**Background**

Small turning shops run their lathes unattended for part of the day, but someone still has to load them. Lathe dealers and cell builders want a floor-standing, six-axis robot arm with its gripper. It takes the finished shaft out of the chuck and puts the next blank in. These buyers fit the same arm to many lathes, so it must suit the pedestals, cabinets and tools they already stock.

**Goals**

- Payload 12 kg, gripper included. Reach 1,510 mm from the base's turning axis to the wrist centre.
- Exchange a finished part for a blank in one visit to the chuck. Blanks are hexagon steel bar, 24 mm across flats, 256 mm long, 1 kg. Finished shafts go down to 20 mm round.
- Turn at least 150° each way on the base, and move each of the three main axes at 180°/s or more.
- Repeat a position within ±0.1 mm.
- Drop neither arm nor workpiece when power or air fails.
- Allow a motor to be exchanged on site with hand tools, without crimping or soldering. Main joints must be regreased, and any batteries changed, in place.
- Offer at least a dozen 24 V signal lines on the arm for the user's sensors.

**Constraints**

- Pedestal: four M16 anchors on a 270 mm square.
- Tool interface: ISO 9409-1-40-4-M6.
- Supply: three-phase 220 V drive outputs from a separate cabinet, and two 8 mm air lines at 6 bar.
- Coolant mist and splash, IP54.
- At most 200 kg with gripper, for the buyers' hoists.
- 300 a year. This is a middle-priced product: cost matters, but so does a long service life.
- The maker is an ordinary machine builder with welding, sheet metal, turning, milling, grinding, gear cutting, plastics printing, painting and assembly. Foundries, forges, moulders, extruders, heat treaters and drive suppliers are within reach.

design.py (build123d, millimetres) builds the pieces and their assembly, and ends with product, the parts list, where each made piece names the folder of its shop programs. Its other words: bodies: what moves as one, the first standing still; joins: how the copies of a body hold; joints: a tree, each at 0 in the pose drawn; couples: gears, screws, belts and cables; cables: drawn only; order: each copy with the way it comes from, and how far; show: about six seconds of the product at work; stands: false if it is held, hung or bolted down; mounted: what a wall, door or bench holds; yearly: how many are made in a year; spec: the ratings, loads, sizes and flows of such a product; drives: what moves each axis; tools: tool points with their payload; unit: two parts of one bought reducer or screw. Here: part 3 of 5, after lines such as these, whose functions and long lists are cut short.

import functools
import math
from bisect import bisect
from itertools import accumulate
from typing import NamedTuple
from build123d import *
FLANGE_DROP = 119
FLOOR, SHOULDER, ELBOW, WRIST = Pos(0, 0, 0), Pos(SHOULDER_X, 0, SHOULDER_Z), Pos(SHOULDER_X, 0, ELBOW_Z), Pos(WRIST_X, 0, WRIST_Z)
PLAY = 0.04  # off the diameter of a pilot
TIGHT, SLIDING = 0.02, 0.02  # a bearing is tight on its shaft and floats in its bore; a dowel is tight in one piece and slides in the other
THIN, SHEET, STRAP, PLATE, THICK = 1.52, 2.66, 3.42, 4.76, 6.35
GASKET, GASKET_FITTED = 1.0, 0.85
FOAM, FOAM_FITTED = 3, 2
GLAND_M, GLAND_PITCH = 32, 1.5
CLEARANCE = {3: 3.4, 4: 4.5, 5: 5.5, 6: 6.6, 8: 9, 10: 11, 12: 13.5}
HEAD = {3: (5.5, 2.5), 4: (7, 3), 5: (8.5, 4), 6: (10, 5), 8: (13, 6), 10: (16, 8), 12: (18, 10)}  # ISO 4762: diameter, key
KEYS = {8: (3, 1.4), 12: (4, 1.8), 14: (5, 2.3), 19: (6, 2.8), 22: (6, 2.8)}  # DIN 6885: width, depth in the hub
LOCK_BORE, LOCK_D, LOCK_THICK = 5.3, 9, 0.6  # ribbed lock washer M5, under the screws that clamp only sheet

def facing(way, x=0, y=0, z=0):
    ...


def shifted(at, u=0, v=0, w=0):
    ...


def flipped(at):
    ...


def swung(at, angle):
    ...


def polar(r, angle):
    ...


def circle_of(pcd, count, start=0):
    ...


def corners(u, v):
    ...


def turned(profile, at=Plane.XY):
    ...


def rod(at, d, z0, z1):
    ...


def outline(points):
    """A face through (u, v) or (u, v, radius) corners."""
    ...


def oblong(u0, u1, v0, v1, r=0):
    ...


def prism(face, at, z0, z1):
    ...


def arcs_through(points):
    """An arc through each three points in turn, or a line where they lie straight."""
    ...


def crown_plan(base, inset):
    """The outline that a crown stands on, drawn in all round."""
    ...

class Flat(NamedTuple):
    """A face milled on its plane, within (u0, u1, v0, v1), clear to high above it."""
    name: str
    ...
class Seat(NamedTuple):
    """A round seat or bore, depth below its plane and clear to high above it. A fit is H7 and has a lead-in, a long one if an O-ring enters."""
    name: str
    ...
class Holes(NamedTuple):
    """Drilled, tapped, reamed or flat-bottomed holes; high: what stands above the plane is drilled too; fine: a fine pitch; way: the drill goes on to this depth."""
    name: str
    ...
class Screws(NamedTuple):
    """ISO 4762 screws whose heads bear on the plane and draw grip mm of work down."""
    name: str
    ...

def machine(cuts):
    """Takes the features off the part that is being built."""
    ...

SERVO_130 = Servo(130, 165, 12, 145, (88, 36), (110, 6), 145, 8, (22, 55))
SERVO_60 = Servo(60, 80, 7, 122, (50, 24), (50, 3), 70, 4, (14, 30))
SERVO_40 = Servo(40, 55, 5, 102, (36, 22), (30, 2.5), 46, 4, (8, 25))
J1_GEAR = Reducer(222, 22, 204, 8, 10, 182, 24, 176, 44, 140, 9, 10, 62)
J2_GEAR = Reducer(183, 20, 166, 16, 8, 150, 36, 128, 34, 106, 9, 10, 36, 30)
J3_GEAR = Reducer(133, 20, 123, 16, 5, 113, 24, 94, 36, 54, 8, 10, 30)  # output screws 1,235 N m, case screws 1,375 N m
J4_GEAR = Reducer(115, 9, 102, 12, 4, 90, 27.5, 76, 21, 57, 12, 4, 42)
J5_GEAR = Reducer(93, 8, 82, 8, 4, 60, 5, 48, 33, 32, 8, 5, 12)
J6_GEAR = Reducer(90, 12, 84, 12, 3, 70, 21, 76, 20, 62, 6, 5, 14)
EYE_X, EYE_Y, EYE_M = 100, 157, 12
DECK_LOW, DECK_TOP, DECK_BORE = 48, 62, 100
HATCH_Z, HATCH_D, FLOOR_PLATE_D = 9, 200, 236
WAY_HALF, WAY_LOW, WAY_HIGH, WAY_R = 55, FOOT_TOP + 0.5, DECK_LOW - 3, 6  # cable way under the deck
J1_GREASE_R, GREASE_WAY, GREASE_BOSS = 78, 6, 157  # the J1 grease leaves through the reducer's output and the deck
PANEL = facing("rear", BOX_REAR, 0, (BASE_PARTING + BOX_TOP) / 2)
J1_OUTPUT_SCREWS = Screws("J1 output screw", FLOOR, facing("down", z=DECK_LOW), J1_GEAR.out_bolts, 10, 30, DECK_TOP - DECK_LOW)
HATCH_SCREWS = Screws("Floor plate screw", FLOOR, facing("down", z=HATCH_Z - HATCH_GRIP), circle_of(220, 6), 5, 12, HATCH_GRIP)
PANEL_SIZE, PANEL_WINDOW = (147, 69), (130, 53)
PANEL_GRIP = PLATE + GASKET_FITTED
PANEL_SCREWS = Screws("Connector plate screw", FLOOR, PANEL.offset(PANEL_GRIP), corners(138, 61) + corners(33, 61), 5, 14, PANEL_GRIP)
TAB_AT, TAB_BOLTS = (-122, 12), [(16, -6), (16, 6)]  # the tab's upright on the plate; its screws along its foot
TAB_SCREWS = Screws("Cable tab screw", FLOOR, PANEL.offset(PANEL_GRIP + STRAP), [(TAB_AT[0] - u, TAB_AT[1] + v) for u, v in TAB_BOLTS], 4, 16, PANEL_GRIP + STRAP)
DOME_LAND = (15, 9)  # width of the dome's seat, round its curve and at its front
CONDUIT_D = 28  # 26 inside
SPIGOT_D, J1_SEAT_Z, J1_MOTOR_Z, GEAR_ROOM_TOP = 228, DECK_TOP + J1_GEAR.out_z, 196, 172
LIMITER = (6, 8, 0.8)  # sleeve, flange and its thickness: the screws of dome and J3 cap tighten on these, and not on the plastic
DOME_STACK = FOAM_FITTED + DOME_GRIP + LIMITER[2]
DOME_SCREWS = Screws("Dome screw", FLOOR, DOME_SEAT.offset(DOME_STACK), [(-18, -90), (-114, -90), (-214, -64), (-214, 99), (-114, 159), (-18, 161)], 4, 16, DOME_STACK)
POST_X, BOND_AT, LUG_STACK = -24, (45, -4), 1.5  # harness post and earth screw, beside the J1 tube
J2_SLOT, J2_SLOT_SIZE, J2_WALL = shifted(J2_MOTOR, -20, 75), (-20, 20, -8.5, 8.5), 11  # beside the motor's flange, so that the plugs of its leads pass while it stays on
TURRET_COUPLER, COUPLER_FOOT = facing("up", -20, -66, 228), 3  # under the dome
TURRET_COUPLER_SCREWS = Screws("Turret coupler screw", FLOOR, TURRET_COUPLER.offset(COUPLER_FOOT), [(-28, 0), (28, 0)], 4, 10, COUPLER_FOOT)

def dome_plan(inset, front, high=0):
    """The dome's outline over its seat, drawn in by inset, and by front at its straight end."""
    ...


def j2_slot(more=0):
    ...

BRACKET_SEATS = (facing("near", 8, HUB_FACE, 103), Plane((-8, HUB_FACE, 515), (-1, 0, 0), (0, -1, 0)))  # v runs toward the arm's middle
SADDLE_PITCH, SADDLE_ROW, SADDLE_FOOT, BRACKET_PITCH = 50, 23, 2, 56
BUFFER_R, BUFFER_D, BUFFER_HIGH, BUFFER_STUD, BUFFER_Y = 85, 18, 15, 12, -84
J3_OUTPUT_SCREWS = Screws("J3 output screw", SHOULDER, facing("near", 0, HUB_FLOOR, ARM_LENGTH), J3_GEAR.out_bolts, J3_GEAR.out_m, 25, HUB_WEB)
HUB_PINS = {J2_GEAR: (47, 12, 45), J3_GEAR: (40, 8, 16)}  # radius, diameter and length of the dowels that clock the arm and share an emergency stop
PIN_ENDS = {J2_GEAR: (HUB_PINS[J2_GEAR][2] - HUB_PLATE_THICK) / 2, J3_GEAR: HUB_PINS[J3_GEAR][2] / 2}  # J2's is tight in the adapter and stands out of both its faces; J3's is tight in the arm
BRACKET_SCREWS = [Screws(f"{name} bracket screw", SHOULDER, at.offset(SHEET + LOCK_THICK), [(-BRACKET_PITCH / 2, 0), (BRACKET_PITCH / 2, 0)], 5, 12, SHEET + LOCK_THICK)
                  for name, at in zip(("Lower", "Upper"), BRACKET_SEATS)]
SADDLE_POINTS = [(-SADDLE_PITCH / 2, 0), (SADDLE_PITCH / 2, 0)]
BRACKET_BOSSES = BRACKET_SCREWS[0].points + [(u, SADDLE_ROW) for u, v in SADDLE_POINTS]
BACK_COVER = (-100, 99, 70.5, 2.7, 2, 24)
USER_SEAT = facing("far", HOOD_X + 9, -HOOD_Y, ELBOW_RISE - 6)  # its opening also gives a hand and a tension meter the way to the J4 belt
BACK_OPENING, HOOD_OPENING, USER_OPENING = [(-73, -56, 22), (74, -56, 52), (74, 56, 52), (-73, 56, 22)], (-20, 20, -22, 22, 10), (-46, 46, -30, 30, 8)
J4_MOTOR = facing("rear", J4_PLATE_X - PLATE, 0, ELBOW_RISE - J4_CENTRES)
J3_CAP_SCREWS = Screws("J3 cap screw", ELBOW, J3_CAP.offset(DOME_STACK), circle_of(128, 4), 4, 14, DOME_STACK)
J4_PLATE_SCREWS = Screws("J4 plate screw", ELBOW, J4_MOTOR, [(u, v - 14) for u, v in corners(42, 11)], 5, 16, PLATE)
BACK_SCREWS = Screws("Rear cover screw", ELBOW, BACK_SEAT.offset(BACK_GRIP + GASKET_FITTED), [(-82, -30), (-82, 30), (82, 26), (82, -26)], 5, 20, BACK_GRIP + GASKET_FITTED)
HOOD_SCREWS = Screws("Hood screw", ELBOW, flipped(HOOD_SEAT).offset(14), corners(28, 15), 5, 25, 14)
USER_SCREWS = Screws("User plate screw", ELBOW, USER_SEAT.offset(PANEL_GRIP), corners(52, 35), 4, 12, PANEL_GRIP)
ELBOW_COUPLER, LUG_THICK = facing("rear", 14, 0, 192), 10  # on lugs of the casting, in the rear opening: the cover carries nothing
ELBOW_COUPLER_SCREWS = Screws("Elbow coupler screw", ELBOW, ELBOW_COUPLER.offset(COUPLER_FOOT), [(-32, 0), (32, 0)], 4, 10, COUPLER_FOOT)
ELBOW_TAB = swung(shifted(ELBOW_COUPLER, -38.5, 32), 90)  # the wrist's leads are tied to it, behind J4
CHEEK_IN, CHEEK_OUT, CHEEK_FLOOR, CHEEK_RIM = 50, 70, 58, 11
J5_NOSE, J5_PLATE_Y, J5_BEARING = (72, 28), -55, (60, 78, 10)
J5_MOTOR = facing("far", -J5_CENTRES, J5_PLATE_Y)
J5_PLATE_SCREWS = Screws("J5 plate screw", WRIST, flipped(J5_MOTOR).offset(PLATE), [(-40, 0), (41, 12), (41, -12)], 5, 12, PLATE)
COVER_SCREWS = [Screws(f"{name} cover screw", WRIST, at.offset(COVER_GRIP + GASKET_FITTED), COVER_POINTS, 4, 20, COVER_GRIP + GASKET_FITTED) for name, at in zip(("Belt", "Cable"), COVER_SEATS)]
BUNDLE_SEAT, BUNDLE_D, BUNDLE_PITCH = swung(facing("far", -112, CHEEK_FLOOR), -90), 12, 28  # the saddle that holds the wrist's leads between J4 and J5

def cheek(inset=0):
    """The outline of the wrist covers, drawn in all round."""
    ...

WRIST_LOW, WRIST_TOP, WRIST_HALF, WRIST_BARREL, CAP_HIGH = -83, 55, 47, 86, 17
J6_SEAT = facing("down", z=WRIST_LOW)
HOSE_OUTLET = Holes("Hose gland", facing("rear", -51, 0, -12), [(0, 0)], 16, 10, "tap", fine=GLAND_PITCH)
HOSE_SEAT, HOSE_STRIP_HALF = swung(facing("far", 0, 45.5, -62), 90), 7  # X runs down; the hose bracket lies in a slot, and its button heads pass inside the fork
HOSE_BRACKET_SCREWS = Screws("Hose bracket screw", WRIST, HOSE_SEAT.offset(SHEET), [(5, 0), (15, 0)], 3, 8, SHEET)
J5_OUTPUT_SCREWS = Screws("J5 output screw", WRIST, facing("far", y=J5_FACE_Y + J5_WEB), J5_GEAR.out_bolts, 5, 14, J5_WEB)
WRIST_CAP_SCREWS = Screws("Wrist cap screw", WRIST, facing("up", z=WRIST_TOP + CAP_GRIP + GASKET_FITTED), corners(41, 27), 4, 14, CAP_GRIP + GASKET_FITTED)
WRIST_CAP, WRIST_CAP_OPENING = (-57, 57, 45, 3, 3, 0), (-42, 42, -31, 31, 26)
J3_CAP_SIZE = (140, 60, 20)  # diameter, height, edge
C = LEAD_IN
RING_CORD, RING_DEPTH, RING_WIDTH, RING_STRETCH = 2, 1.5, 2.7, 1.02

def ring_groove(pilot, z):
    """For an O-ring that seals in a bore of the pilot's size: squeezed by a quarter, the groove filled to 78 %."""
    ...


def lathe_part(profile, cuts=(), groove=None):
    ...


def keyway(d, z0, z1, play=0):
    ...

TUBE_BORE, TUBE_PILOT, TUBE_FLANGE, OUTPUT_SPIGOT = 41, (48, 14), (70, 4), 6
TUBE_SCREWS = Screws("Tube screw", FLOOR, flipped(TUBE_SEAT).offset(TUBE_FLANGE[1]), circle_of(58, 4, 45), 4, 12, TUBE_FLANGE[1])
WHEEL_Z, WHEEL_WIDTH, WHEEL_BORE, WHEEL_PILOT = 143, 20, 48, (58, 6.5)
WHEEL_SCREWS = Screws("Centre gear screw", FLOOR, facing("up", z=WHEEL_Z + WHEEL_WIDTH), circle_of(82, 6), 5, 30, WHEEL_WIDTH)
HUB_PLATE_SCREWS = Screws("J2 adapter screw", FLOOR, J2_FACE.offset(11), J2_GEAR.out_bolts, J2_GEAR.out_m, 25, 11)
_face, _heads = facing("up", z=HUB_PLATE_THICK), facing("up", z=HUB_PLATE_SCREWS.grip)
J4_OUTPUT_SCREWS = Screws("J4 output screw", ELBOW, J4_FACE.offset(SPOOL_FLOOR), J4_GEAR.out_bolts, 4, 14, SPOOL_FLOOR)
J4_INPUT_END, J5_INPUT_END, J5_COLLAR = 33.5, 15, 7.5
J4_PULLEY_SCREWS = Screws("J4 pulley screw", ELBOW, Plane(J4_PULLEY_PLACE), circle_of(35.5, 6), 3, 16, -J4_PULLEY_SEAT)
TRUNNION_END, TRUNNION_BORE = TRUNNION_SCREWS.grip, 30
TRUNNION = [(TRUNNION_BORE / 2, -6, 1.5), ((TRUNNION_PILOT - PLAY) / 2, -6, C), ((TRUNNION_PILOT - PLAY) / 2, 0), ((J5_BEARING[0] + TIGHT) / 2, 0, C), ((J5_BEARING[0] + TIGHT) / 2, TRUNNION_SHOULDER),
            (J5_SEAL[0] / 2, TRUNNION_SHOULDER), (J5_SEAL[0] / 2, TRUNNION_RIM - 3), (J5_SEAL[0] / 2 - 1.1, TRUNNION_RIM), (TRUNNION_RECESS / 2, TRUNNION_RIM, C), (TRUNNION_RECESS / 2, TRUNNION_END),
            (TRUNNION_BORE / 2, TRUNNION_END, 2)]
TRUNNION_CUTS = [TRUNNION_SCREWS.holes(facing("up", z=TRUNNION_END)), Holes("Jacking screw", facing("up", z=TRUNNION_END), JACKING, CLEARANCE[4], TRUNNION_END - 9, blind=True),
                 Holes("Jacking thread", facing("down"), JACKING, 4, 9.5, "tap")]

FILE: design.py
J6_FACE, TOOL_FACE = J6_SEAT.offset(J6_GEAR.out_z), facing("down", z=-FLANGE_DROP)
FLANGE_D, FLANGE_THICK = 88, FLANGE_DROP + J6_FACE.origin.Z
FLANGE_RIM, FLANGE_GRIP = 10, 5  # the screw heads are sunk in the rim, behind the step that centres a tool
ISO_PCD, ISO_STEP, ISO_RECESS, ISO_DOWEL = 40, 50, 25, 6  # ISO 9409-1-40-4-M6: the step is h8, recess and pin hole are H7, and the tool brings its own pin
ISO_BOLTS, ISO_PIN = circle_of(ISO_PCD, 4, 45), [(ISO_PCD / 2, 0)]
J6_OUTPUT_SCREWS = Screws("Flange screw", WRIST, J6_FACE.offset(FLANGE_GRIP), J6_GEAR.out_bolts, 5, 12, FLANGE_GRIP)
FLANGE = [(0, 0), (J6_GEAR.out_d / 2, 0), (J6_GEAR.out_d / 2, -3, C), (FLANGE_D / 2, -3, 1), (FLANGE_D / 2, FLANGE_RIM, 1), (ISO_STEP / 2, FLANGE_RIM), (ISO_STEP / 2, FLANGE_THICK, C), (ISO_RECESS / 2, FLANGE_THICK, C), (ISO_RECESS / 2, FLANGE_THICK - 6), (0, FLANGE_THICK - 6)]
_face = facing("up", z=FLANGE_THICK)
FLANGE_CUTS = [J6_OUTPUT_SCREWS.counterbores(FLANGE_RIM - FLANGE_GRIP, facing("up", z=FLANGE_GRIP)), J6_OUTPUT_SCREWS.holes(facing("up", z=FLANGE_GRIP)), Holes("Tool screw", _face, ISO_BOLTS, 6, FLANGE_THICK + 0.5, "tap"),
               Holes("Dowel", _face, ISO_PIN, ISO_DOWEL, 8, "ream", True), Flat("Zero mark", facing("up", z=FLANGE_RIM - 5), (-1.7, 1.7, 41, 50), 6, 1.65)]


def make_trunnion():
    return lathe_part(TRUNNION, TRUNNION_CUTS)


def make_tool_flange():
    return lathe_part(FLANGE, FLANGE_CUTS)


ADAPTER_THICK, POST_AF, VEE_DROP, VEE_FLAT, VEE_WING, VEE_WIDTH, VEE_ANGLE, VEE_BEND = 13, 32, 101, 34, 94, 60, 45, 10
POST_LENGTH = VEE_DROP - ADAPTER_THICK - THICK
ADAPTER_SCREWS = Screws("Adapter screw", WRIST, TOOL_FACE.offset(6.5), ISO_BOLTS, 6, 16, 6.5)
POST_SCREWS = Screws("Post screw", WRIST, TOOL_FACE.offset(VEE_DROP), [(-8, 0), (8, 0)], 6, 100, VEE_DROP - ADAPTER_THICK)
TOOL_PIN, POST_PINS, GRIPPER_PINS = (6, 12), [(0, -10), (0, 10)], [(-20, 24), (20, 24)]  # dowels locate each joint from the flange to the grippers, and carry J6's torque
ADAPTER = [(0, -5), ((ISO_RECESS - PLAY) / 2, -5, C), ((ISO_RECESS - PLAY) / 2, 0), (FLANGE_D / 2, 0, C), (FLANGE_D / 2, ADAPTER_THICK, 1), (0, ADAPTER_THICK)]
_face = facing("up", z=ADAPTER_THICK)
ADAPTER_CUTS = [ADAPTER_SCREWS.counterbores(6.5, facing("up", z=6.5)), ADAPTER_SCREWS.holes(facing("up", z=6.5)), Holes("Post screw", _face, POST_SCREWS.points, 6, ADAPTER_THICK + 5.5, "tap"),
                Holes("Dowel", _face, ISO_PIN, ISO_DOWEL - TIGHT, ADAPTER_THICK + 0.5, "ream"), Holes("Post dowel", _face, POST_PINS, TOOL_PIN[0] + SLIDING, TOOL_PIN[1] / 2 + 0.5, "ream", True)]
POST_CUTS = [cut for at in (facing("down"), facing("up", z=POST_LENGTH)) for cut in (
    Holes("Post screw", at, POST_SCREWS.points, CLEARANCE[6], POST_LENGTH / 2 + 1), Holes("Post dowel", at, POST_PINS, TOOL_PIN[0] - TIGHT, TOOL_PIN[1] / 2, "ream", True))]
VEE_PLACE = Pos(0, 0, -FLANGE_DROP - VEE_DROP)
JAW_MIDDLE, GRIPPER_SIZE, CLAW_PITCH, CLAW_WIDTH, JAW_TOP, JAW_STROKE = 62, (66, -54, 60, 34), 66, 30, 38, 14
SIDE_HOLES = (-10, 10, 52)  # spare mounting holes in the gripper's sides
JAW_RESERVE = 4  # on the blank each jaw has this much left to close, so that the spring presses on any bar down to 17 round
JAW_OPEN = JAW_STROKE - JAW_RESERVE
RACK_R, HOSE_D, PORT_AT, PORT_DEPTH = 9, 4, (0, 0), 7
BAR_AF, BAR_LENGTH, BAR_HIGH = 24, 256, 70  # the two work axes cross 150 from the jaws, so both can hold a bar
_y, _z = polar(VEE_WING, VEE_ANGLE)
VEE_STRIP = [(-VEE_FLAT - _y, _z), (-VEE_FLAT, 0), (VEE_FLAT, 0), (VEE_FLAT + _y, _z)]
_y, _z = polar(VEE_WING - JAW_MIDDLE, VEE_ANGLE)
WINGS = [Plane((0, side * (VEE_FLAT + _y), _z), (-side, 0, 0), (0, side * math.sin(math.radians(VEE_ANGLE)), -math.cos(math.radians(VEE_ANGLE)))) for side in (-1, 1)]  # v runs up the wing
GRIPPERS = [Plane(VEE_PLACE * wing.location) for wing in WINGS]
GRIPPER_BOLTS = [(u, v + 24) for u, v in corners(20, 24)]
GRIPPER_SCREWS = [Screws(f"{name} gripper screw", WRIST, flipped(at).offset(THICK), [(u, -v) for u, v in GRIPPER_BOLTS], 6, 16, THICK) for name, at in zip(("Near", "Far"), GRIPPERS)]
CLAW_SHOULDER, CLAW_TIP, CLAW_BOLT = 90, 128, 28
JAWS = [at.location * Rot(0, 0, turn) for at in GRIPPERS for turn in (0, 180)]
JAW_BOLTS = [(CLAW_BOLT, side * CLAW_PITCH / 2 + v) for side in (-1, 1) for v in (-6.5, 6.5)]
CLAW_SCREWS = [Screws("Claw screw", WRIST, Plane(jaw).offset(CLAW_SHOULDER), JAW_BOLTS, 5, 60, CLAW_SHOULDER - JAW_TOP) for jaw in JAWS]
REST_SIZE = (58, 30, BAR_HIGH - BAR_AF / 2 - GRIPPER_SIZE[3])
REST_SCREWS = [Screws("Rest screw", WRIST, at.offset(GRIPPER_SIZE[3] + 6), [(-21, 0), (21, 0)], 4, 12, 6) for at in GRIPPERS]
REST_CUTS = [REST_SCREWS[0].counterbores(REST_SIZE[2] - 6, facing("up", z=6)), REST_SCREWS[0].holes(facing("up", z=6))]
_corner, _vee = BAR_AF / math.sqrt(3), 13
_lip = _corner - _vee * math.tan(math.radians(30))
CLAW = [(_lip, JAW_TOP), (36, JAW_TOP), (36, CLAW_SHOULDER - 2), (34, CLAW_SHOULDER), (20, CLAW_SHOULDER, 3.3), (20, CLAW_TIP - 12), (13, CLAW_TIP), (_lip, CLAW_TIP),
        (_lip, BAR_HIGH + _vee), (_corner, BAR_HIGH, 3.3), (_lip, BAR_HIGH - _vee)]
CLAW_CUTS = [Holes("Claw screw", facing("near", CLAW_BOLT, JAW_TOP, CLAW_WIDTH / 2), [(0, -6.5), (0, 6.5)], CLEARANCE[5], CLAW_SHOULDER - JAW_TOP + 0.5)]
VEE_CUTS = [POST_SCREWS._replace(grip=THICK).holes(facing("down")), Holes("Post dowel", facing("down"), POST_PINS, TOOL_PIN[0] + SLIDING, THICK + 0.5, "ream"),
            *(cut for at in WINGS for cut in (
                Holes("Gripper screw", at, GRIPPER_BOLTS, CLEARANCE[6], THICK + 0.5), Holes("Hose", at, [PORT_AT], 12, THICK + 0.5),
                Holes("Gripper dowel", at, GRIPPER_PINS, TOOL_PIN[0] - TIGHT, THICK + 0.5, "ream")))]


def make_tool_adapter():
    return lathe_part(ADAPTER, ADAPTER_CUTS)


def make_tool_post():
    with BuildPart() as post:
        with BuildSketch():
            RegularPolygon(POST_AF / 2, 6, major_radius=False)
        extrude(amount=POST_LENGTH)
        machine(POST_CUTS)
    return post.part


def bent(corner_points, thick, radius):
    """The edge of a bent strip: its underside runs through the points, and every bend folds up."""
    points = [Vector(*p) for p in corner_points]
    ups = [Vector(-(b - a).Y, (b - a).X).normalized() for a, b in zip(points, points[1:])]
    tops = [points[0] + ups[0] * thick, *(p + (a + b) * (thick / (1 + a.dot(b))) for p, a, b in zip(points[1:], ups, ups[1:])), points[-1] + ups[-1] * thick]
    ends = (0, len(points) - 1)
    return outline([(p.X, p.Y, (radius + thick) * (k not in ends)) for k, p in enumerate(points)] + [(p.X, p.Y, radius * (k not in ends)) for k, p in enumerate(tops)][::-1])


def make_gripper_bracket():
    with BuildPart() as bracket:
        with BuildSketch(Plane.YZ):
            add(bent(VEE_STRIP, THICK, VEE_BEND))
        extrude(amount=VEE_WIDTH / 2, both=True)
        machine(VEE_CUTS)
    return bracket.part


def make_claw():
    with BuildPart() as claw:
        with BuildSketch():
            add(outline(CLAW))
        extrude(amount=CLAW_WIDTH)
        machine(CLAW_CUTS)
    return claw.part


def make_work_rest():
    with BuildPart() as rest:
        with BuildSketch():
            RectangleRounded(*REST_SIZE[:2], 2)
        extrude(amount=REST_SIZE[2])
        machine(REST_CUTS)
    return rest.part


def make_gripper_body():
    width, low, high, thick = GRIPPER_SIZE
    with BuildPart() as body:
        with BuildSketch():
            add(oblong(-width / 2, width / 2, low, high))
        extrude(amount=thick)
        chamfer(body.edges().filter_by(Axis.Y).group_by(Axis.Z)[-1], 3)
        add(prism(oblong(-24.2, 24.2, -30, 30), Plane.XY, 13.9, 24.1), mode=Mode.SUBTRACT)
        for side in (-1, 1):
            add(prism(oblong(-40, 40, side * CLAW_PITCH / 2 - 11.1, side * CLAW_PITCH / 2 + 11.1), Plane.XY, 13.9, 40), mode=Mode.SUBTRACT)
            add(prism(oblong(-24.2, 24.2, side * (RACK_R + 2) - 2.1, side * (RACK_R + 2) + 2.1), Plane.XY, 7.9, 14), mode=Mode.SUBTRACT)
        add(rod(Plane.XY, 2 * RACK_R + 0.4, 7.9, 14), mode=Mode.SUBTRACT)
        machine(GRIPPER_TAPS)
        add(prism(oblong(-14, 14, 8, 24, 3), facing("near", y=high), 0, 3), mode=Mode.SUBTRACT)
        add([rod(facing(way, side * width / 2, v, thick / 2), 4, -6, 0) for way, side in (("front", 1), ("rear", -1)) for v in SIDE_HOLES], mode=Mode.SUBTRACT)
        add(rod(facing("up", *PORT_AT), HOSE_D, 0, PORT_DEPTH), mode=Mode.SUBTRACT)  # push-in port
        add([rod(facing("up", *point), TOOL_PIN[0] + SLIDING, 0, TOOL_PIN[1] / 2 + 0.5) for point in GRIPPER_PINS], mode=Mode.SUBTRACT)
    return body.part


def make_gripper_jaw():
    inner, outer = JAW_RESERVE + 0.5, JAW_RESERVE + 10
    with BuildPart() as jaw:
        add(prism(oblong(inner, outer, -30, 30), Plane.XY, 14, 24))
        for side in (-1, 1):
            add(prism(oblong(inner, 36, side * CLAW_PITCH / 2 - 11, side * CLAW_PITCH / 2 + 11), Plane.XY, 14, JAW_TOP))
        add(prism(oblong(outer - 30, outer, RACK_R, RACK_R + 4), Plane.XY, 8, 14))
        machine(JAW_TAPS)
    return jaw.part


def make_gripper_pinion():
    return lathe_part([(0, 8), (RACK_R - 0.1, 8), (RACK_R - 0.1, 13.8), (0, 13.8)])


GRIPPER_TAPS = [Holes("", facing("down"), [(u, -v) for u, v in GRIPPER_BOLTS], 6, 11.5, "tap"), Holes("", facing("up", z=GRIPPER_SIZE[3]), REST_SCREWS[0].points, 4, 8, "tap")]
JAW_TAPS = [Holes("", facing("up", z=JAW_TOP), JAW_BOLTS, 5, 12, "tap")]

def make_workpiece():
    with BuildPart() as bar:
        with BuildSketch(Plane.XZ) as hexagon:
            RegularPolygon(BAR_AF / 2, 6, major_radius=False)
            fillet(hexagon.vertices(), 3.5)
        extrude(amount=BAR_LENGTH / 2, both=True)
    return bar.part


# ================================================================ sheet pieces, each on the face that it lies on
PANEL_TOP, USER_TOP = PANEL.offset(PANEL_GRIP), USER_SEAT.offset(PANEL_GRIP)
USER_PLATE = (-59, 59, -42, 42, 7)


class Socket(NamedTuple):
    """A bulkhead housing of the B series: its place on the plate, the length of its cut-out, and the pitch of its screws along it."""
    at: tuple
    opening: float
    pitch: float

    @property
    def bolts(self):
        return corners(16, self.pitch / 2)


POWER_SOCKET, SIGNAL_SOCKET, SOCKET_WIDTH = Socket((-66, 0), 82, 103), Socket((0, 0), 60, 83), 35  # sizes 16B and 10B: neither cable fits the other's socket
SOCKETS = (POWER_SOCKET, SIGNAL_SOCKET)
AIR_INLETS, USER_SOCKET, VENT, EARTH = [(44, 0), (44, 28)], [(0, 0)], [(-112, 37)], [(-112, -30)]
BOARD_AT, BOARD_SIZE, BOARD_THICK, STANDOFF = (95, 0), (56, 92), 1.6, (4.2, 12)
LID, LID_WINDOW = (-38, 38, -61, 61, 5), (-30, 30, -48, 48, 2)  # the board comes out on this lid for a change of cells, and the connector plate stays on
LID_TOP = shifted(PANEL_TOP, *BOARD_AT, PANEL_GRIP)
LID_SCREWS = Screws("Battery lid screw", FLOOR, LID_TOP, corners(24, 54.5), 4, 10, PANEL_GRIP)
BOARD_HOLES, BOARD_PLUG, BOARD_CELLS = corners(23.5, 41.5), (0, 38), [(-10, 17), (10, 17)]
HOLDER_PEGS = [(6, -2.75), (-6, -49.2)]  # of an AA holder, from its plus pin
TAB_HIGH, TAB_LENGTH, TAB_FOOT, TAB_EYE = 24, 34, 24, 12
SOCKET_SEAT = PANEL_TOP.offset(GASKET_FITTED)
SOCKET_SCREWS = Screws("Socket screw", FLOOR, SOCKET_SEAT.offset(4), [(socket.at[0] + u, socket.at[1] + v) for socket in SOCKETS for u, v in socket.bolts], 4, 10, 4 + GASKET_FITTED)
EARTH_SCREW = Screws("Earth screw", FLOOR, PANEL_TOP.offset(1), EARTH, 6, 14, 1)
EARTH_STUD = swung(flipped(shifted(PANEL_TOP, *EARTH[0], -PLATE)), -90)
BOND = Plane((*BOND_AT, J1_MOTOR_Z), (0, -1, 0), (0, 0, 1))
BOARD_SEAT = flipped(LID_TOP).offset(STANDOFF[1])
BOARD_SCREWS = Screws("Board screw", FLOOR, BOARD_SEAT.offset(BOARD_THICK), BOARD_HOLES, 3, 6, BOARD_THICK)
STANDOFF_TAP = Holes("", facing("up", z=STANDOFF[1]), [(0, 0)], 3, 5, "tap")
J4_MOTOR_SCREWS = Screws("J4 motor screw", ELBOW, J4_MOTOR.offset(SERVO_60.flange), SERVO_60.bolts, SERVO_60.m, 12, SERVO_60.flange)
J5_MOTOR_SCREWS = Screws("J5 motor screw", WRIST, J5_MOTOR.offset(SERVO_60.flange), SERVO_60.bolts, SERVO_60.m, 12, SERVO_60.flange)
J6_MOTOR = flipped(J6_SEAT.offset(-J6_GEAR.back))
J6_MOTOR_SCREWS = Screws("J6 motor screw", WRIST, J6_MOTOR.offset(SERVO_40.flange), SERVO_40.bolts, 4, 12, SERVO_40.flange)
CLAMP_SEAT, CLAMP_THICK, CLAMP_SQUEEZE = facing("front", -149, 0, (WAY_LOW + WAY_HIGH) / 2), 6, 2
LANES = {-49: 4.5, -38: 9, -24: 10, -10.5: 10, 3: 9, 14.5: 6, 24: 6, 34.5: 8, 46: 8}  # each lead's place in the harness clamp, and its diameter
SEAT_SQUEEZE = 1  # across a clamp whose seat is machined
CLAMP_SLIT = 0.4  # the finished leads are pushed in from the edge
J2_CLAMP, J2_LANES = J2_SLOT.offset(-2 - CLAMP_THICK), {-8: 10, 8: 6}  # seals the slot
TRUNNION_CLAMP = facing("far", y=WRIST_HALF)  # holds the leads on the wrist's side of J5
TRUNNION_LANES = {"J6 power": ((-4, -4), 5), "J6 encoder": ((4, -4), 4), "near hose": ((4, 4), HOSE_D), "far hose": ((-4, 4), HOSE_D)}
HOSE_FOOT, HOSE_LEG, HOSE_LEAN, HOSE_SADDLE_AT, HOSE_SADDLE_PITCH = 26, 80, 6, 62, 22  # the hose bracket leans clear of the tool flange
_u, _w = polar(HOSE_LEG, HOSE_LEAN)
HOSE_STRIP = [(0, 0), (HOSE_FOOT, 0), (HOSE_FOOT + _u, _w)]
HOSE_RAMP = shifted(Plane((HOSE_FOOT, 0, 0), (_u, 0, _w), (-_w, 0, _u)), HOSE_SADDLE_AT, 0, SHEET)
HOSE_SADDLE = Plane(HOSE_SEAT.location * HOSE_RAMP.location)
HOSE_SADDLE_SCREWS = Screws("Hose saddle screw", WRIST, HOSE_SADDLE.offset(SADDLE_FOOT), [(-HOSE_SADDLE_PITCH / 2, 0), (HOSE_SADDLE_PITCH / 2, 0)], 3, 5, SADDLE_FOOT)
HOSE_BRACKET_CUTS = [HOSE_BRACKET_SCREWS.holes(facing("up", z=SHEET)), Holes("Hose saddle screw", HOSE_RAMP, HOSE_SADDLE_SCREWS.points, 3, SHEET + 0.5, "tap")]
BRACKET_HALF, BRACKET_ENDS, BRACKET_BEND, BRACKET_ANGLE, BRACKET_LEG, BRACKET_RADIUS = 35.5, (42, 14), -11, 25, 38, 3
CLINCH_HOLE = 6.4  # for a self-clinching nut M5
_v, _w = polar(19, BRACKET_ANGLE)
BRACKET_RAMP = Plane((0, BRACKET_BEND - _v, _w), (1, 0, 0), Vector(0, 0, 1).rotate(Axis.X, -BRACKET_ANGLE)).offset(SHEET)
RAMP_SCREWS = [Screws(f"{name} ramp screw", SHOULDER, Plane(at.location * BRACKET_RAMP.location).offset(SADDLE_FOOT + LOCK_THICK), SADDLE_POINTS, 5, 8, SADDLE_FOOT + LOCK_THICK)
               for name, at in zip(("Lower", "Upper"), BRACKET_SEATS)]


def tapped(points, m):
    return Holes(f"M{m}", facing("up", z=PLATE), points, m, PLATE + 0.5, "tap")


class Port(NamedTuple):
    """A fine thread, pitch 1, for a fitting."""
    points: list
    d: float


PANEL_HOLES = [tapped(SOCKET_SCREWS.points, 4), tapped(EARTH, 6), Holes("Cable tab screw", facing("up", z=PLATE), TAB_SCREWS.points, CLEARANCE[4], PLATE + 0.5),
               tapped([(BOARD_AT[0] + u, BOARD_AT[1] + v) for u, v in LID_SCREWS.points], LID_SCREWS.m)]
LID_HOLES = [Holes("Standoff", facing("up", z=PLATE), BOARD_HOLES, STANDOFF[0], PLATE + 0.5)]
PANEL_PORTS, USER_PORTS = [Port(AIR_INLETS, 14), Port(VENT, 16)], [Port(USER_SOCKET, 20)]
MOTOR_PLATE_TAPS = [tapped(SERVO_60.bolts, SERVO_60.m)]


def panel_blank():
    with BuildSketch() as blank:
        RectangleRounded(2 * PANEL_SIZE[0], 2 * PANEL_SIZE[1], 5)
        with Locations(*PANEL_SCREWS.points):
            Circle(CLEARANCE[5] / 2, mode=Mode.SUBTRACT)
        for socket in SOCKETS:
            with Locations(socket.at):
                RectangleRounded(SOCKET_WIDTH, socket.opening, 2, mode=Mode.SUBTRACT)
        with Locations(BOARD_AT):
            add(oblong(*LID_WINDOW), mode=Mode.SUBTRACT)
    return blank.face()


def lid_blank():
    with BuildSketch() as blank:
        add(oblong(*LID))
        with Locations(*LID_SCREWS.points):
            Circle(CLEARANCE[LID_SCREWS.m] / 2, mode=Mode.SUBTRACT)
    return blank.face()


def user_blank():
    with BuildSketch() as blank:
        add(oblong(*USER_PLATE))
        with Locations(*USER_SCREWS.points):
            Circle(CLEARANCE[4] / 2, mode=Mode.SUBTRACT)
    return blank.face()


def floor_blank():
    with BuildSketch() as blank:
        Circle(FLOOR_PLATE_D / 2)
        with Locations(*HATCH_SCREWS.points):
            Circle(CLEARANCE[5] / 2, mode=Mode.SUBTRACT)
    return blank.face()


def motor_plate_blank(shape, screws, travel, turn):
    with BuildSketch() as blank:
        add(shape)
        Circle(SERVO_60.pilot[0] / 2 + 0.15, mode=Mode.SUBTRACT)
        with Locations(*screws.points):
            SlotCenterToCenter(travel, CLEARANCE[5], rotation=turn, mode=Mode.SUBTRACT)
    return blank.face()


def j4_plate_blank():
    return motor_plate_blank(outline([(-50, -34, 4), (50, -34, 4), (50, 8, 6), (31, 31, 6), (-31, 31, 6), (-50, 8, 6)]), J4_PLATE_SCREWS, 5, 90)


def j5_plate_blank():
    return motor_plate_blank(oblong(-48.5, 51, -33, 33, 28.5), J5_PLATE_SCREWS, 3, 0)


def gasket_blank(outer, opening, *screws, hole=0):
    """Each screw passes through the gasket's land, so that none leads past it"""
    with BuildSketch() as blank:
        add(outer)
        add(opening, mode=Mode.SUBTRACT)
        for group in screws:
            with Locations(*group.points):
                Circle((hole or CLEARANCE[group.m]) / 2, mode=Mode.SUBTRACT)
    return blank.face()


def panel_gasket_blank():
    (a, b), (c, d) = PANEL_SIZE, PANEL_WINDOW
    return gasket_blank(oblong(-a, a, -b, b, 5), oblong(-c, c, -d, d, 10), PANEL_SCREWS, TAB_SCREWS)


def battery_gasket_blank():
    return gasket_blank(oblong(*LID), oblong(*LID_WINDOW), LID_SCREWS)


def floor_gasket_blank():
    return gasket_blank(Face(Wire.make_circle(FLOOR_PLATE_D / 2)), Face(Wire.make_circle(HATCH_D / 2)), HATCH_SCREWS)


def wrist_gasket_blank():
    return gasket_blank(cheek(0.5), cheek(CHEEK_RIM - 0.5), COVER_SCREWS[0])


def cap_gasket_blank():
    return gasket_blank(crown_plan(WRIST_CAP, 0.5), oblong(*WRIST_CAP_OPENING), WRIST_CAP_SCREWS)


def rear_gasket_blank():
    return gasket_blank(crown_plan(BACK_COVER, 0.5), outline(BACK_OPENING), BACK_SCREWS)


def hood_gasket_blank():
    return gasket_blank(Face(Wire.make_circle(47)), oblong(*HOOD_OPENING), HOOD_SCREWS)


def user_gasket_blank():
    return gasket_blank(oblong(*USER_PLATE), oblong(*USER_OPENING), USER_SCREWS)


def dome_gasket_blank():
    def edge(inset, front):
        curve = dome_plan(inset, front).edges().sort_by(SortBy.LENGTH)[-1]
        points = [curve @ (k / 28) for k in range(29)]
        return Face(Wire([*arcs_through(points), Edge.make_line(points[-1], points[0])]))
    return gasket_blank(edge(0.2, 0.2), edge(*DOME_LAND), DOME_SCREWS, hole=LIMITER[0])


def j3_gasket_blank():
    return gasket_blank(Face(Wire.make_circle(J3_CAP_SIZE[0] / 2)), Face(Wire.make_circle(58)), J3_CAP_SCREWS, hole=LIMITER[0])


def clamp_blank(outer, lanes):
    """Each (place, diameter) has a slit to the nearer edge along Y."""
    with BuildSketch() as blank:
        add(outer)
        for (u, v), d in lanes:
            with Locations((u, v)):
                Circle(d / 2, mode=Mode.SUBTRACT)
                Rectangle(CLAMP_SLIT, outer.bounding_box().size.Y, align=(Align.CENTER, Align.MAX if v < 0 else Align.MIN), mode=Mode.SUBTRACT)
    return blank.face()


def harness_clamp_blank():
    long, high = WAY_HALF + CLAMP_SQUEEZE / 2, (WAY_HIGH - WAY_LOW + CLAMP_SQUEEZE) / 2
    return clamp_blank(oblong(-long, long, -high, high, WAY_R), [((lane, 0), d) for lane, d in LANES.items()])


def j2_clamp_blank():
    return clamp_blank(j2_slot(SEAT_SQUEEZE), [((lane, 0), d) for lane, d in J2_LANES.items()])


def trunnion_clamp_blank():
    return clamp_blank(Face(Wire.make_circle((TRUNNION_BORE + SEAT_SQUEEZE) / 2)), TRUNNION_LANES.values())


def flat_part(blank, thick, cuts=(), ports=()):
    with BuildPart() as plate:
        extrude(blank, thick, dir=(0, 0, 1))
        machine(cuts)
        for port in ports:
            with Locations(*port.points):
                Hole(port.d / 2)
    return plate.part


def make_connector_plate():
    return flat_part(panel_blank(), PLATE, PANEL_HOLES, PANEL_PORTS)


def make_battery_lid():
    return flat_part(lid_blank(), PLATE, LID_HOLES)


def make_user_plate():
    return flat_part(user_blank(), PLATE, (), USER_PORTS)


def make_floor_plate():
    return flat_part(floor_blank(), THIN)


def make_j4_motor_plate():
    return flat_part(j4_plate_blank(), PLATE, MOTOR_PLATE_TAPS)


def make_j5_motor_plate():
    return flat_part(j5_plate_blank(), PLATE, MOTOR_PLATE_TAPS)


def make_connector_gasket():
    return flat_part(panel_gasket_blank(), GASKET)


def make_battery_gasket():
    return flat_part(battery_gasket_blank(), GASKET)


def make_floor_gasket():
    return flat_part(floor_gasket_blank(), GASKET)


def make_wrist_gasket():
    return flat_part(wrist_gasket_blank(), GASKET)


def make_wrist_cap_gasket():
    return flat_part(cap_gasket_blank(), GASKET)


def make_rear_gasket():
    return flat_part(rear_gasket_blank(), GASKET)


def make_hood_gasket():
    return flat_part(hood_gasket_blank(), GASKET)


def make_user_gasket():
    return flat_part(user_gasket_blank(), GASKET)


def make_dome_gasket():
    return flat_part(dome_gasket_blank(), FOAM)


def make_j3_cap_gasket():
    return flat_part(j3_gasket_blank(), GASKET)


def make_harness_clamp():
    return flat_part(harness_clamp_blank(), CLAMP_THICK)


def make_j2_lead_clamp():
    return flat_part(j2_clamp_blank(), CLAMP_THICK)


def make_trunnion_clamp():
    return flat_part(trunnion_clamp_blank(), CLAMP_THICK)


def make_hose_bracket():
    with BuildPart() as bracket:
        with BuildSketch(Plane.XZ):
            add(bent(HOSE_STRIP, SHEET, BRACKET_RADIUS))
        extrude(amount=HOSE_STRIP_HALF, both=True)
        machine(HOSE_BRACKET_CUTS)
    return bracket.part


def bracket_cuts(long):
    points = BRACKET_BOSSES if long else BRACKET_SCREWS[0].points
    return [Holes("Bracket screw", facing("up", z=SHEET), points, CLEARANCE[5], SHEET + 0.5), Holes("Clinch nut", BRACKET_RAMP, SADDLE_POINTS, CLINCH_HOLE, SHEET + 0.5)]


def bracket_strip(long):
    v, w = polar(BRACKET_LEG, BRACKET_ANGLE)
    return [(BRACKET_BEND - v, w), (BRACKET_BEND, 0), (BRACKET_ENDS[not long], 0)]


def window_bracket(long):
    with BuildPart() as bracket:
        with BuildSketch(Plane.YZ):
            add(bent(bracket_strip(long), SHEET, BRACKET_RADIUS))
        extrude(amount=BRACKET_HALF, both=True)
        short = bracket.edges().filter_by(lambda e: abs(e.length - SHEET) < 0.001 and not BRACKET_BEND - 5 < e.center().Y < BRACKET_BEND + 5)
        fillet(short, 4)
        machine(bracket_cuts(long))
    return bracket.part


def make_lower_bracket():
    return window_bracket(True)


def make_upper_bracket():
    return window_bracket(False)


TAB_STRIP = [(0, TAB_LENGTH), (0, 0), (TAB_FOOT, 0)]
TAB_EYE_Z = TAB_LENGTH - 11
TAB_CUTS = [Holes("Cable tab screw", facing("up", z=STRAP), TAB_BOLTS, CLEARANCE[4], STRAP + 0.5), Holes("Tie eye", facing("rear", z=TAB_EYE_Z), [(0, 0)], TAB_EYE, STRAP + 0.5)]


def make_cable_tab():
    with BuildPart() as tab:
        with BuildSketch(Plane.XZ):
            add(bent(TAB_STRIP, STRAP, BRACKET_RADIUS))
        extrude(amount=TAB_HIGH / 2, both=True)
        machine(TAB_CUTS)
    return tab.part


def make_battery_board():
    with BuildPart() as board:
        with BuildSketch():
            Rectangle(*BOARD_SIZE)
            with Locations(*BOARD_HOLES):
                Circle(1.6, mode=Mode.SUBTRACT)
            with Locations(*BOARD_CELLS), Locations(*HOLDER_PEGS):
                Circle(1.3, mode=Mode.SUBTRACT)
        extrude(amount=BOARD_THICK)
    return board.part


# ================================================================ bought parts
@functools.cache
def cap_screw(m, length):
    head, key = HEAD[m]
    with BuildPart() as screw:
        add(turned([(0, -length), (m / 2, -length, m / 10), (m / 2, 0), (head / 2, 0), (head / 2, m, m / 10), (0, m)]))
        with BuildSketch(Plane.XY.offset(m)):
            RegularPolygon(key / 2, 6, major_radius=False)
        extrude(amount=-0.55 * m, mode=Mode.SUBTRACT)
    return screw.part


def button_screw(length):
    """ISO 7380, M3."""
    with BuildPart() as screw:
        add(turned([(0, -length), (1.5, -length, 0.3), (1.5, 0), (2.85, 0), (2.85, 0.3), (2.3, 1), (1.3, 1.65), (0, 1.65)]))
        with BuildSketch(Plane.XY.offset(1.65)):
            RegularPolygon(1, 6, major_radius=False)
        extrude(amount=-1.1, mode=Mode.SUBTRACT)
    return screw.part


def set_screw(m, length):
    with BuildPart() as screw:
        add(turned([(0, -length), (m / 2, -length, 0.6), (m / 2, 0), (0, 0)]))
        with BuildSketch():
            RegularPolygon(m / 4, 6, major_radius=False)
        extrude(amount=-0.4 * length, mode=Mode.SUBTRACT)
    return screw.part


def ring(bore, d, high):
    return lathe_part([(bore / 2, 0), (d / 2, 0), (d / 2, high), (bore / 2, high)])


def o_ring(pilot):
    with BuildPart() as seal:
        Torus(pilot / 2 - RING_DEPTH + RING_CORD / 2, RING_CORD / 2)
    return seal.part


def bearing_ring(size, outer):
    """One half of a sealed ball bearing; the balls are drawn as a rib on the inner ring"""
    bore, d, wide = size
    race = d / 2 - 3 - 0.05 * (not outer)
    track = [(race, wide), (race, wide / 2 + 2), (race + 1, wide / 2 + 1), (race + 1, wide / 2 - 1), (race, wide / 2 - 2), (race, 0)]
    back = (d if outer else bore) / 2
    return lathe_part([(back, 0), (back, wide), *track])


def gland(m, af, size, bore, passages):
    """It screws in with its hexagon on the wall; size: the lengths of thread, hexagon and cap."""
    thread, head, out = size
    with BuildPart() as part:
        with BuildSketch():
            RegularPolygon(af / 2, 6, major_radius=False)
        extrude(amount=head)
        add(turned([(0, -thread), (m / 2, -thread, C), (m / 2, 0), (af / 2 - 0.5, 0), (af / 2 - 0.5, out, 1), (0, out)]))
        if bore:
            add(rod(Plane.XY, bore, 0, out), mode=Mode.SUBTRACT)
        for point, d in passages:
            with Locations(point):
                Hole(d / 2)
    return part.part


CONDUIT_GLAND, HOSE_GLAND, HOSE_PITCH = (9, 4, 14), (8, 4, 14), 5
INSERT_HALF = 4.9
INSERT = dict(zip(("near air", "far air", "power trunk", "signal trunk"), zip(corners(INSERT_HALF, INSERT_HALF), (8, 8, 9, 9))))  # each line's place in a conduit gland, and its diameter


def make_conduit_gland():
    """It opens along its slit, is shut round the lines after they are threaded, and then screwed in. Its insert grips and seals them, and its mouth holds the sleeve; drawn as one"""
    with BuildPart() as part:
        add(gland(GLAND_M, 36, CONDUIT_GLAND, CONDUIT_D, INSERT.values()))
        with BuildSketch():
            add(oblong(-GLAND_M / 2 + 2, GLAND_M, -CLAMP_SLIT / 2, CLAMP_SLIT / 2))
            with Locations((-INSERT_HALF, 0), (INSERT_HALF, 0)):
                Rectangle(CLAMP_SLIT, 2 * INSERT_HALF)
        extrude(amount=GLAND_M, both=True, mode=Mode.SUBTRACT)
    return part.part


def make_hose_gland():
    return gland(HOSE_OUTLET.d, 20, HOSE_GLAND, 0, [((0, side * HOSE_PITCH / 2), HOSE_D) for side in (-1, 1)])


# Each lead has a slim keyed plug of its own, (wide, high). The couplers hold double-ended sockets for them side by side
MAIN_PLUG, POWER_PLUG, ENCODER_PLUG, USER_PLUG, AIR_UNION, PLUG_PITCH, PLUG_HALF = (13, 18), (10, 14), (7, 10), (20, 7), (12, 12), 12.5, 18
SOCKET_HALF, SOCKET_WALL, PLUG_NOSE = 7, 1.2, 6  # contacts, keys and latches are not drawn
PLUG_KINDS = {MAIN_PLUG: "Main plug", POWER_PLUG: "Power plug", ENCODER_PLUG: "Encoder plug", USER_PLUG: "User plug"}
TURRET_FRAME, ELBOW_FRAME = Plane(TURRET_COUPLER.location * facing("front", z=14).location), ELBOW_COUPLER.offset(COUPLER_FOOT)
TURRET_PLUGS = {"J2 power": ((-16, 0), MAIN_PLUG), "J2 encoder": ((-4.5, 0), ENCODER_PLUG), "J1 encoder": ((4.5, 0), ENCODER_PLUG), "J1 power": ((16, 0), MAIN_PLUG)}
ELBOW_PLUGS = {f"{axis} {kind}": (((k - 1.5) * PLUG_PITCH, v), size) for kind, v, size in (("power", -15, POWER_PLUG), ("encoder", -1, ENCODER_PLUG)) for k, axis in enumerate(("J6", "J5", "J4", "J3"))}
ELBOW_PLUGS |= {"near hose": ((-19, 12), AIR_UNION), "far hose": ((-5, 12), AIR_UNION), "user": ((14, 12), USER_PLUG)}


def plug_nose(size, tight=0):
    return oblong(*(way * (side / 2 - SOCKET_WALL + tight) for side in size for way in (-1, 1)), 0.5)


def lead_plug(size):
    """On the mouth of its socket, with its lead toward +Z."""
    with BuildPart() as part:
        with BuildSketch():
            RectangleRounded(*size, 1)
        extrude(amount=PLUG_HALF - SOCKET_HALF)
        add(prism(plug_nose(size, TIGHT), Plane.XY, -PLUG_NOSE, 0))
    return part.part


def coupler(screws, frame, at, plugs):
    with BuildPart() as part:
        with BuildSketch():
            SlotCenterToCenter(2 * screws.points[1][0], 12)
            with Locations(*screws.points):
                Circle(CLEARANCE[screws.m] / 2, mode=Mode.SUBTRACT)
        extrude(amount=COUPLER_FOOT)
        add(prism(oblong(*frame, 2), at, -COUPLER_FOOT, 0))
        for place, size in plugs.values():
            middle = shifted(at, *place)
            if size == AIR_UNION:
                add(rod(middle, size[0], -PLUG_HALF, PLUG_HALF))
                continue
            with BuildSketch(middle):
                RectangleRounded(*size, 1)
            extrude(amount=SOCKET_HALF, both=True)
            add([prism(plug_nose(size), end, SOCKET_HALF - PLUG_NOSE - 0.2, SOCKET_HALF) for end in (middle, flipped(middle))], mode=Mode.SUBTRACT)
    return part.part


def make_motor_coupler():
    return coupler(TURRET_COUPLER_SCREWS, (-24.5, 24.5, -13, 11), Plane(TURRET_COUPLER.location.inverse() * TURRET_FRAME.location), TURRET_PLUGS)


def make_harness_coupler():
    return coupler(ELBOW_COUPLER_SCREWS, (-26, 26, -23, 19), facing("up", z=COUPLER_FOOT), ELBOW_PLUGS)


def make_limiter():
    d, flange, thick = LIMITER
    return lathe_part([(CLEARANCE[4] / 2, 0), (d / 2, 0), (d / 2, DOME_STACK - thick), (flange / 2, DOME_STACK - thick), (flange / 2, DOME_STACK), (CLEARANCE[4] / 2, DOME_STACK)])


BUFFER_DISC = 2


def make_buffer():
    return lathe_part([(0, BUFFER_DISC), (BUFFER_D / 2, BUFFER_DISC), (BUFFER_D / 2, BUFFER_HIGH, 1), (0, BUFFER_HIGH)])


def make_buffer_stud():
    return lathe_part([(0, -BUFFER_STUD), (3, -BUFFER_STUD, C), (3, 0), (BUFFER_D / 2, 0), (BUFFER_D / 2, BUFFER_DISC), (0, BUFFER_DISC)])


def shaft_seal(bore, d, high):
    """DIN 3760 form A, its lip toward -Z; the rubber jacket is 0.25 over its bore."""
    r = (d + 0.25) / 2
    return lathe_part([(bore / 2 - 0.2, 1.5), (bore / 2 + 1.5, 0.5), (bore / 2 + 2.5, high - 2), (r - 1.5, high - 2), (r - 1.5, 0), (r, 0, 0.4), (r, high), (bore / 2 + 0.5, high)])


def dowel(d, length):
    return lathe_part([(0, 0), (d / 2, 0, d / 10), (d / 2, length, d / 10), (0, length)])


def diamond_pin(d, length, head):
    """A locating pin with a round shank, a grinding neck and a g6 head at z = 0. The head is relieved to two lands on its X:
    it locates along X, and gives room along Y, toward the pilot or round pin that it works with."""
    r, land, neck = d / 2, d / 8, 0.8
    apex = land + r * math.tan(math.radians(30))
    with BuildPart() as pin:
        add(lathe_part([(0, 0), (r - 0.005, 0, d / 10), (r - 0.005, head - neck), (r - 0.3, head - neck), (r - 0.3, head), (r, head), (r, length, d / 10), (0, length)]))
        with BuildSketch():
            Circle(d)
            add(outline([(r, land), (0, apex), (-r, land), (-r, -land), (0, -apex), (r, -land)]), mode=Mode.SUBTRACT)
        extrude(amount=head, mode=Mode.SUBTRACT)
    return pin.part


def make_clinch_nut():
    return lathe_part([(2.5, -0.9), (CLINCH_HOLE / 2, -0.9), (CLINCH_HOLE / 2, 0), (4.35, 0), (4.35, 2), (2.5, 2)])


def make_standoff():
    """Its hexagon head is pressed flush into the plate and is not drawn"""
    return lathe_part([(0, 0), (STANDOFF[0] / 2, 0), (STANDOFF[0] / 2, STANDOFF[1]), (0, STANDOFF[1])], [STANDOFF_TAP])


TIE_EYE, ELBOW_TIE = TAB_EYE / 2 - 0.6, flipped(ELBOW_TAB.offset(TAB_EYE_Z))


def cable_tie(post, loop, strap, wide, head):
    """Drawn closed round a bundle and through the eye of a cable tab, whose upright stands at X = post."""
    back = post - STRAP
    inside = [(back, TIE_EYE), *loop, (back, loop[-1][1]), (back, TAB_HIGH / 2)]
    with BuildPart() as tie:
        with BuildSketch():
            add(outline(inside))
            offset(amount=strap)
            add(outline(inside), mode=Mode.SUBTRACT)
            add(oblong(back - 0.7 * head, back - 0.5, TAB_HIGH / 2 - 2, TAB_HIGH / 2 - 2 + head))
        extrude(amount=wide / 2, both=True)
    return tie.part


def make_cable_tie():
    return cable_tie(POST_X, [(POST_X + 1.5, TIE_EYE), (POST_X + 1.5, -28, 7), (29, -28, 20), (27, 19, 16)], 1.3, 4.8, 8)

def make_elbow_tie():
    return cable_tie(0, [(BUNDLE_D, TIE_EYE, 2.5), (BUNDLE_D, TIE_EYE + BUNDLE_D, 2.5)], 1, 3.6, 4.5)


def make_nut():
    with BuildPart() as nut:
        with BuildSketch():
            RegularPolygon(5, 6, major_radius=False)
            Circle(3, mode=Mode.SUBTRACT)
        extrude(amount=5.2)
    return nut.part


def make_earth_lug():
    with BuildPart() as lug:
        with BuildSketch():
            Circle(5.5)
            add(oblong(0, 12, -2.2, 2.2))
            Circle(3.2, mode=Mode.SUBTRACT)
        extrude(amount=0.8)
        add(rod(facing("front", z=2.6), 4.8, 9, 18))
    return lug.part


def socket_flange(socket):
    with BuildSketch() as flange:
        RectangleRounded(43, socket.pitch + 10, 5)
        with Locations(*socket.bolts):
            Circle(CLEARANCE[4] / 2, mode=Mode.SUBTRACT)
    return flange.face()


def socket_gasket(socket):
    with BuildPart() as gasket:
        with BuildSketch():
            add(socket_flange(socket))
            RectangleRounded(SOCKET_WIDTH, socket.opening, 2, mode=Mode.SUBTRACT)
        extrude(amount=GASKET)
    return gasket.part


def make_eyebolt():
    with BuildPart() as eye:
        add(turned([(0, -20.5), (EYE_M / 2, -20.5, 1), (EYE_M / 2, 0), (15, 0), (15, 3), (11, 10), (0, 10)]))
        with Locations(facing("near", z=26.3)):
            Torus(21, 5.7)
        split(bisect_by=Plane.XY.offset(-21))
    return eye.part


def sockets_of(servo):
    """Where the power and the encoder plug sit on a motor."""
    return [(side * 0.19 * servo.side, -0.31 * servo.side, servo.length - servo.encoder[1]) for side in (-1, 1)]


def servo_case(servo):
    """Flange, stator, brake and encoder cap along +Z, with the two plugs beside the cap."""
    stack, half = servo.length - servo.encoder[1], servo.side / 2
    with BuildPart() as case:
        with BuildSketch():
            Rectangle(servo.side, servo.side)
            Circle(servo.corner / 2, mode=Mode.INTERSECT)
            with Locations(*servo.bolts):
                Circle(CLEARANCE[servo.m] / 2, mode=Mode.SUBTRACT)
        extrude(amount=servo.flange)
        for low, high, less in ((servo.flange, 0.68 * stack, 0.03), (0.68 * stack, 0.68 * stack + 1.5, 0.07), (0.68 * stack + 1.5, stack, 0.03)):
            with BuildSketch(Plane.XY.offset(low)):
                Rectangle(servo.side * (1 - less), servo.side * (1 - less))
                with PolarLocations(servo.pcd / 2 + half - HEAD[servo.m][0] / 2 - 0.6, 4, 45):
                    Rectangle(servo.side, servo.side, mode=Mode.SUBTRACT)
            extrude(amount=high - low)
        with BuildSketch(Plane.XY.offset(stack)):
            Circle(servo.encoder[0] / 2)
            with Locations((0, -0.17 * servo.side - half)):
                Rectangle(servo.side, servo.side, mode=Mode.SUBTRACT)
        extrude(amount=servo.encoder[1])
        for u, v, z in sockets_of(servo):
            add(rod(facing("up", u, v, z), 0.1 * servo.side + 5, 0, 14))
        add(turned([(0, 0), (0, -servo.pilot[1]), ((servo.pilot[0] - PLAY) / 2, -servo.pilot[1], C), ((servo.pilot[0] - PLAY) / 2, 0)]))
        add(rod(Plane.XY, servo.shaft[0] + 6.1, -10, 24.1), mode=Mode.SUBTRACT)
        if servo == SERVO_130:
            add(ring_groove(servo.pilot[0], -3), mode=Mode.SUBTRACT)
    return case.part


def keyed_end(d, z0, z1):
    width, deep = KEYS[d]
    with BuildPart() as end:
        add(turned([(0, z0), (d / 2 - 0.01, z0, C), (d / 2 - 0.01, z1), (0, z1)]))
        add(prism(oblong(0, d / 2 + deep - 0.2, 0.01 - width / 2, width / 2 - 0.01), Plane.XY, z0 + 1, z1 - 1))
    return end.part


SHAFT_END_TAP = Holes("", facing("down", z=-SERVO_130.shaft[1]), [(0, 0)], 6, 18, "tap")


def servo_shaft(servo):
    with BuildPart() as shaft:
        add(rod(Plane.XY, servo.shaft[0] + 6, -servo.pilot[1] - 1, 24))
        add(keyed_end(servo.shaft[0], -servo.shaft[1], -servo.pilot[1] - 1))
        machine([SHAFT_END_TAP] if servo == SERVO_130 else [])
    return shaft.part


OUTPUT_TAPS = {gear: Holes("", facing("up", z=gear.out_z), gear.out_bolts, gear.out_m, screws.taps().depth, "tap") for gear, screws in (
    (J1_GEAR, J1_OUTPUT_SCREWS), (J2_GEAR, HUB_PLATE_SCREWS), (J3_GEAR, J3_OUTPUT_SCREWS), (J4_GEAR, J4_OUTPUT_SCREWS), (J5_GEAR, J5_OUTPUT_SCREWS), (J6_GEAR, J6_OUTPUT_SCREWS))}
TUBE_TAPS = Holes("", facing("up", z=J1_GEAR.out_z + OUTPUT_SPIGOT), TUBE_SCREWS.points, 4, 10, "tap")
WHEEL_TAPS = Holes("", facing("down", z=J1_SEAT_Z - WHEEL_Z), WHEEL_SCREWS.points, 5, 11, "tap")
J4_INPUT_TAPS = Holes("", facing("down", z=-J4_INPUT_END), J4_PULLEY_SCREWS.points, 3, 5.4, "tap")
J5_INPUT_TAP = Holes("", facing("down", z=-J5_INPUT_END), [(0, 0)], 4, 11, "tap")
J6_MOTOR_TAPS = Holes("", facing("down", z=-J6_GEAR.back), SERVO_40.bolts, 4, 9, "tap")
INPUT_JOURNAL = {J4_GEAR: 35, J5_GEAR: 18}
INPUT_REACH, GEAR_RING_Z = 10, -12
CASE_RINGS = {gear: (gear.pilot, GEAR_RING_Z) for gear in (J1_GEAR, J2_GEAR, J3_GEAR, J6_GEAR)} | {J5_GEAR: (J5_NOSE[0], J5_GEAR.flange + 4)}


def reducer_case(gear):
    pilot = gear.pilot - (0.1 if gear == J1_GEAR else PLAY)
    with BuildPart() as case:
        add(turned([(0, -gear.back), (pilot / 2, -gear.back, 0.8), (pilot / 2, 0), (gear.od / 2, 0, C), (gear.od / 2, gear.flange, C), (0, gear.flange)]))
        if gear == J5_GEAR:
            add(turned([(0, 1), ((J5_NOSE[0] - PLAY) / 2, 1), ((J5_NOSE[0] - PLAY) / 2, J5_NOSE[1], 0.8), (0, J5_NOSE[1])]))
        with Locations(*gear.bolts):
            Hole(CLEARANCE[gear.m] / 2)
        add(rod(Plane.XY, gear.out_d + 0.1, 2, 60), mode=Mode.SUBTRACT)
        Hole(INPUT_JOURNAL.get(gear, gear.input_d) / 2 + 0.05)
        if gear in CASE_RINGS:
            add(ring_groove(*CASE_RINGS[gear]), mode=Mode.SUBTRACT)
        if gear == J6_GEAR:
            add(rod(J6_MOTOR_TAPS.at, SERVO_40.pilot[0], -4, 1), mode=Mode.SUBTRACT)
            machine([J6_MOTOR_TAPS])
    return case.part


def reducer_output(gear):
    with BuildPart() as output:
        add(turned([(0, 2.1), ((gear.out_d - PLAY) / 2, 2.1), ((gear.out_d - PLAY) / 2, gear.out_z, C), (0, gear.out_z)]))
        add(rod(Plane.XY, INPUT_JOURNAL.get(gear, gear.input_d) + 0.4, 0, INPUT_REACH + 0.3), mode=Mode.SUBTRACT)
        if gear == J1_GEAR:
            add(turned([(0, gear.out_z), ((DECK_BORE - PLAY) / 2, gear.out_z), ((DECK_BORE - PLAY) / 2, gear.out_z + OUTPUT_SPIGOT, C), (0, gear.out_z + OUTPUT_SPIGOT)]))
            machine([TUBE_TAPS])
            add(rod(facing("up", 0, -J1_GREASE_R), GREASE_WAY, 0, gear.out_z), mode=Mode.SUBTRACT)
            add(Seat("", TUBE_TAPS.at, TUBE_PILOT[0], gear.out_z + OUTPUT_SPIGOT, fit=True, ring=True).solids(), mode=Mode.SUBTRACT)
        if gear in HUB_PINS:
            r, d, length = HUB_PINS[gear]
            add(rod(facing("up", 0, r, gear.out_z), d + SLIDING, -PIN_ENDS[gear] - 1, 1), mode=Mode.SUBTRACT)
            Hole(GREASE_WAY / 2)
        if gear == J4_GEAR:
            Hole(14.5)
        machine([OUTPUT_TAPS[gear]])
    return output.part


def input_hub(gear, servo, motor_face):
    """The input of a reducer that takes a motor's keyed shaft."""
    low = servo.pilot[1] + 1 - motor_face
    with BuildPart() as hub:
        add(turned([(servo.shaft[0] / 2, low, C), (gear.input_d / 2, low, C), (gear.input_d / 2, INPUT_REACH), (0, INPUT_REACH), (0, servo.shaft[1] + 1 - motor_face), (servo.shaft[0] / 2, servo.shaft[1] + 1 - motor_face)]))
        add(keyway(servo.shaft[0], low - 1, servo.shaft[1] + 1 - motor_face), mode=Mode.SUBTRACT)
    return hub.part


def make_j1_input():
    seat = WHEEL_TAPS.at.origin.Z
    bore, pilot, top = WHEEL_BORE / 2, (WHEEL_PILOT[0] - PLAY) / 2, seat - WHEEL_PILOT[1] + 0.5
    return lathe_part([(bore, top), (pilot, top, C), (pilot, seat), (47, seat), (47, seat + 11), (J1_GEAR.input_d / 2, seat + 11),
                       (J1_GEAR.input_d / 2, INPUT_REACH), (bore, INPUT_REACH)], [WHEEL_TAPS])


def make_j4_input():
    r, shoulder = (J4_GEAR.input_d - PLAY) / 2, -J4_GEAR.back - 0.3
    return lathe_part([(14.5, -J4_INPUT_END), (r, -J4_INPUT_END, C), (r, shoulder), (INPUT_JOURNAL[J4_GEAR] / 2, shoulder), (INPUT_JOURNAL[J4_GEAR] / 2, INPUT_REACH), (14.5, INPUT_REACH)], [J4_INPUT_TAPS])
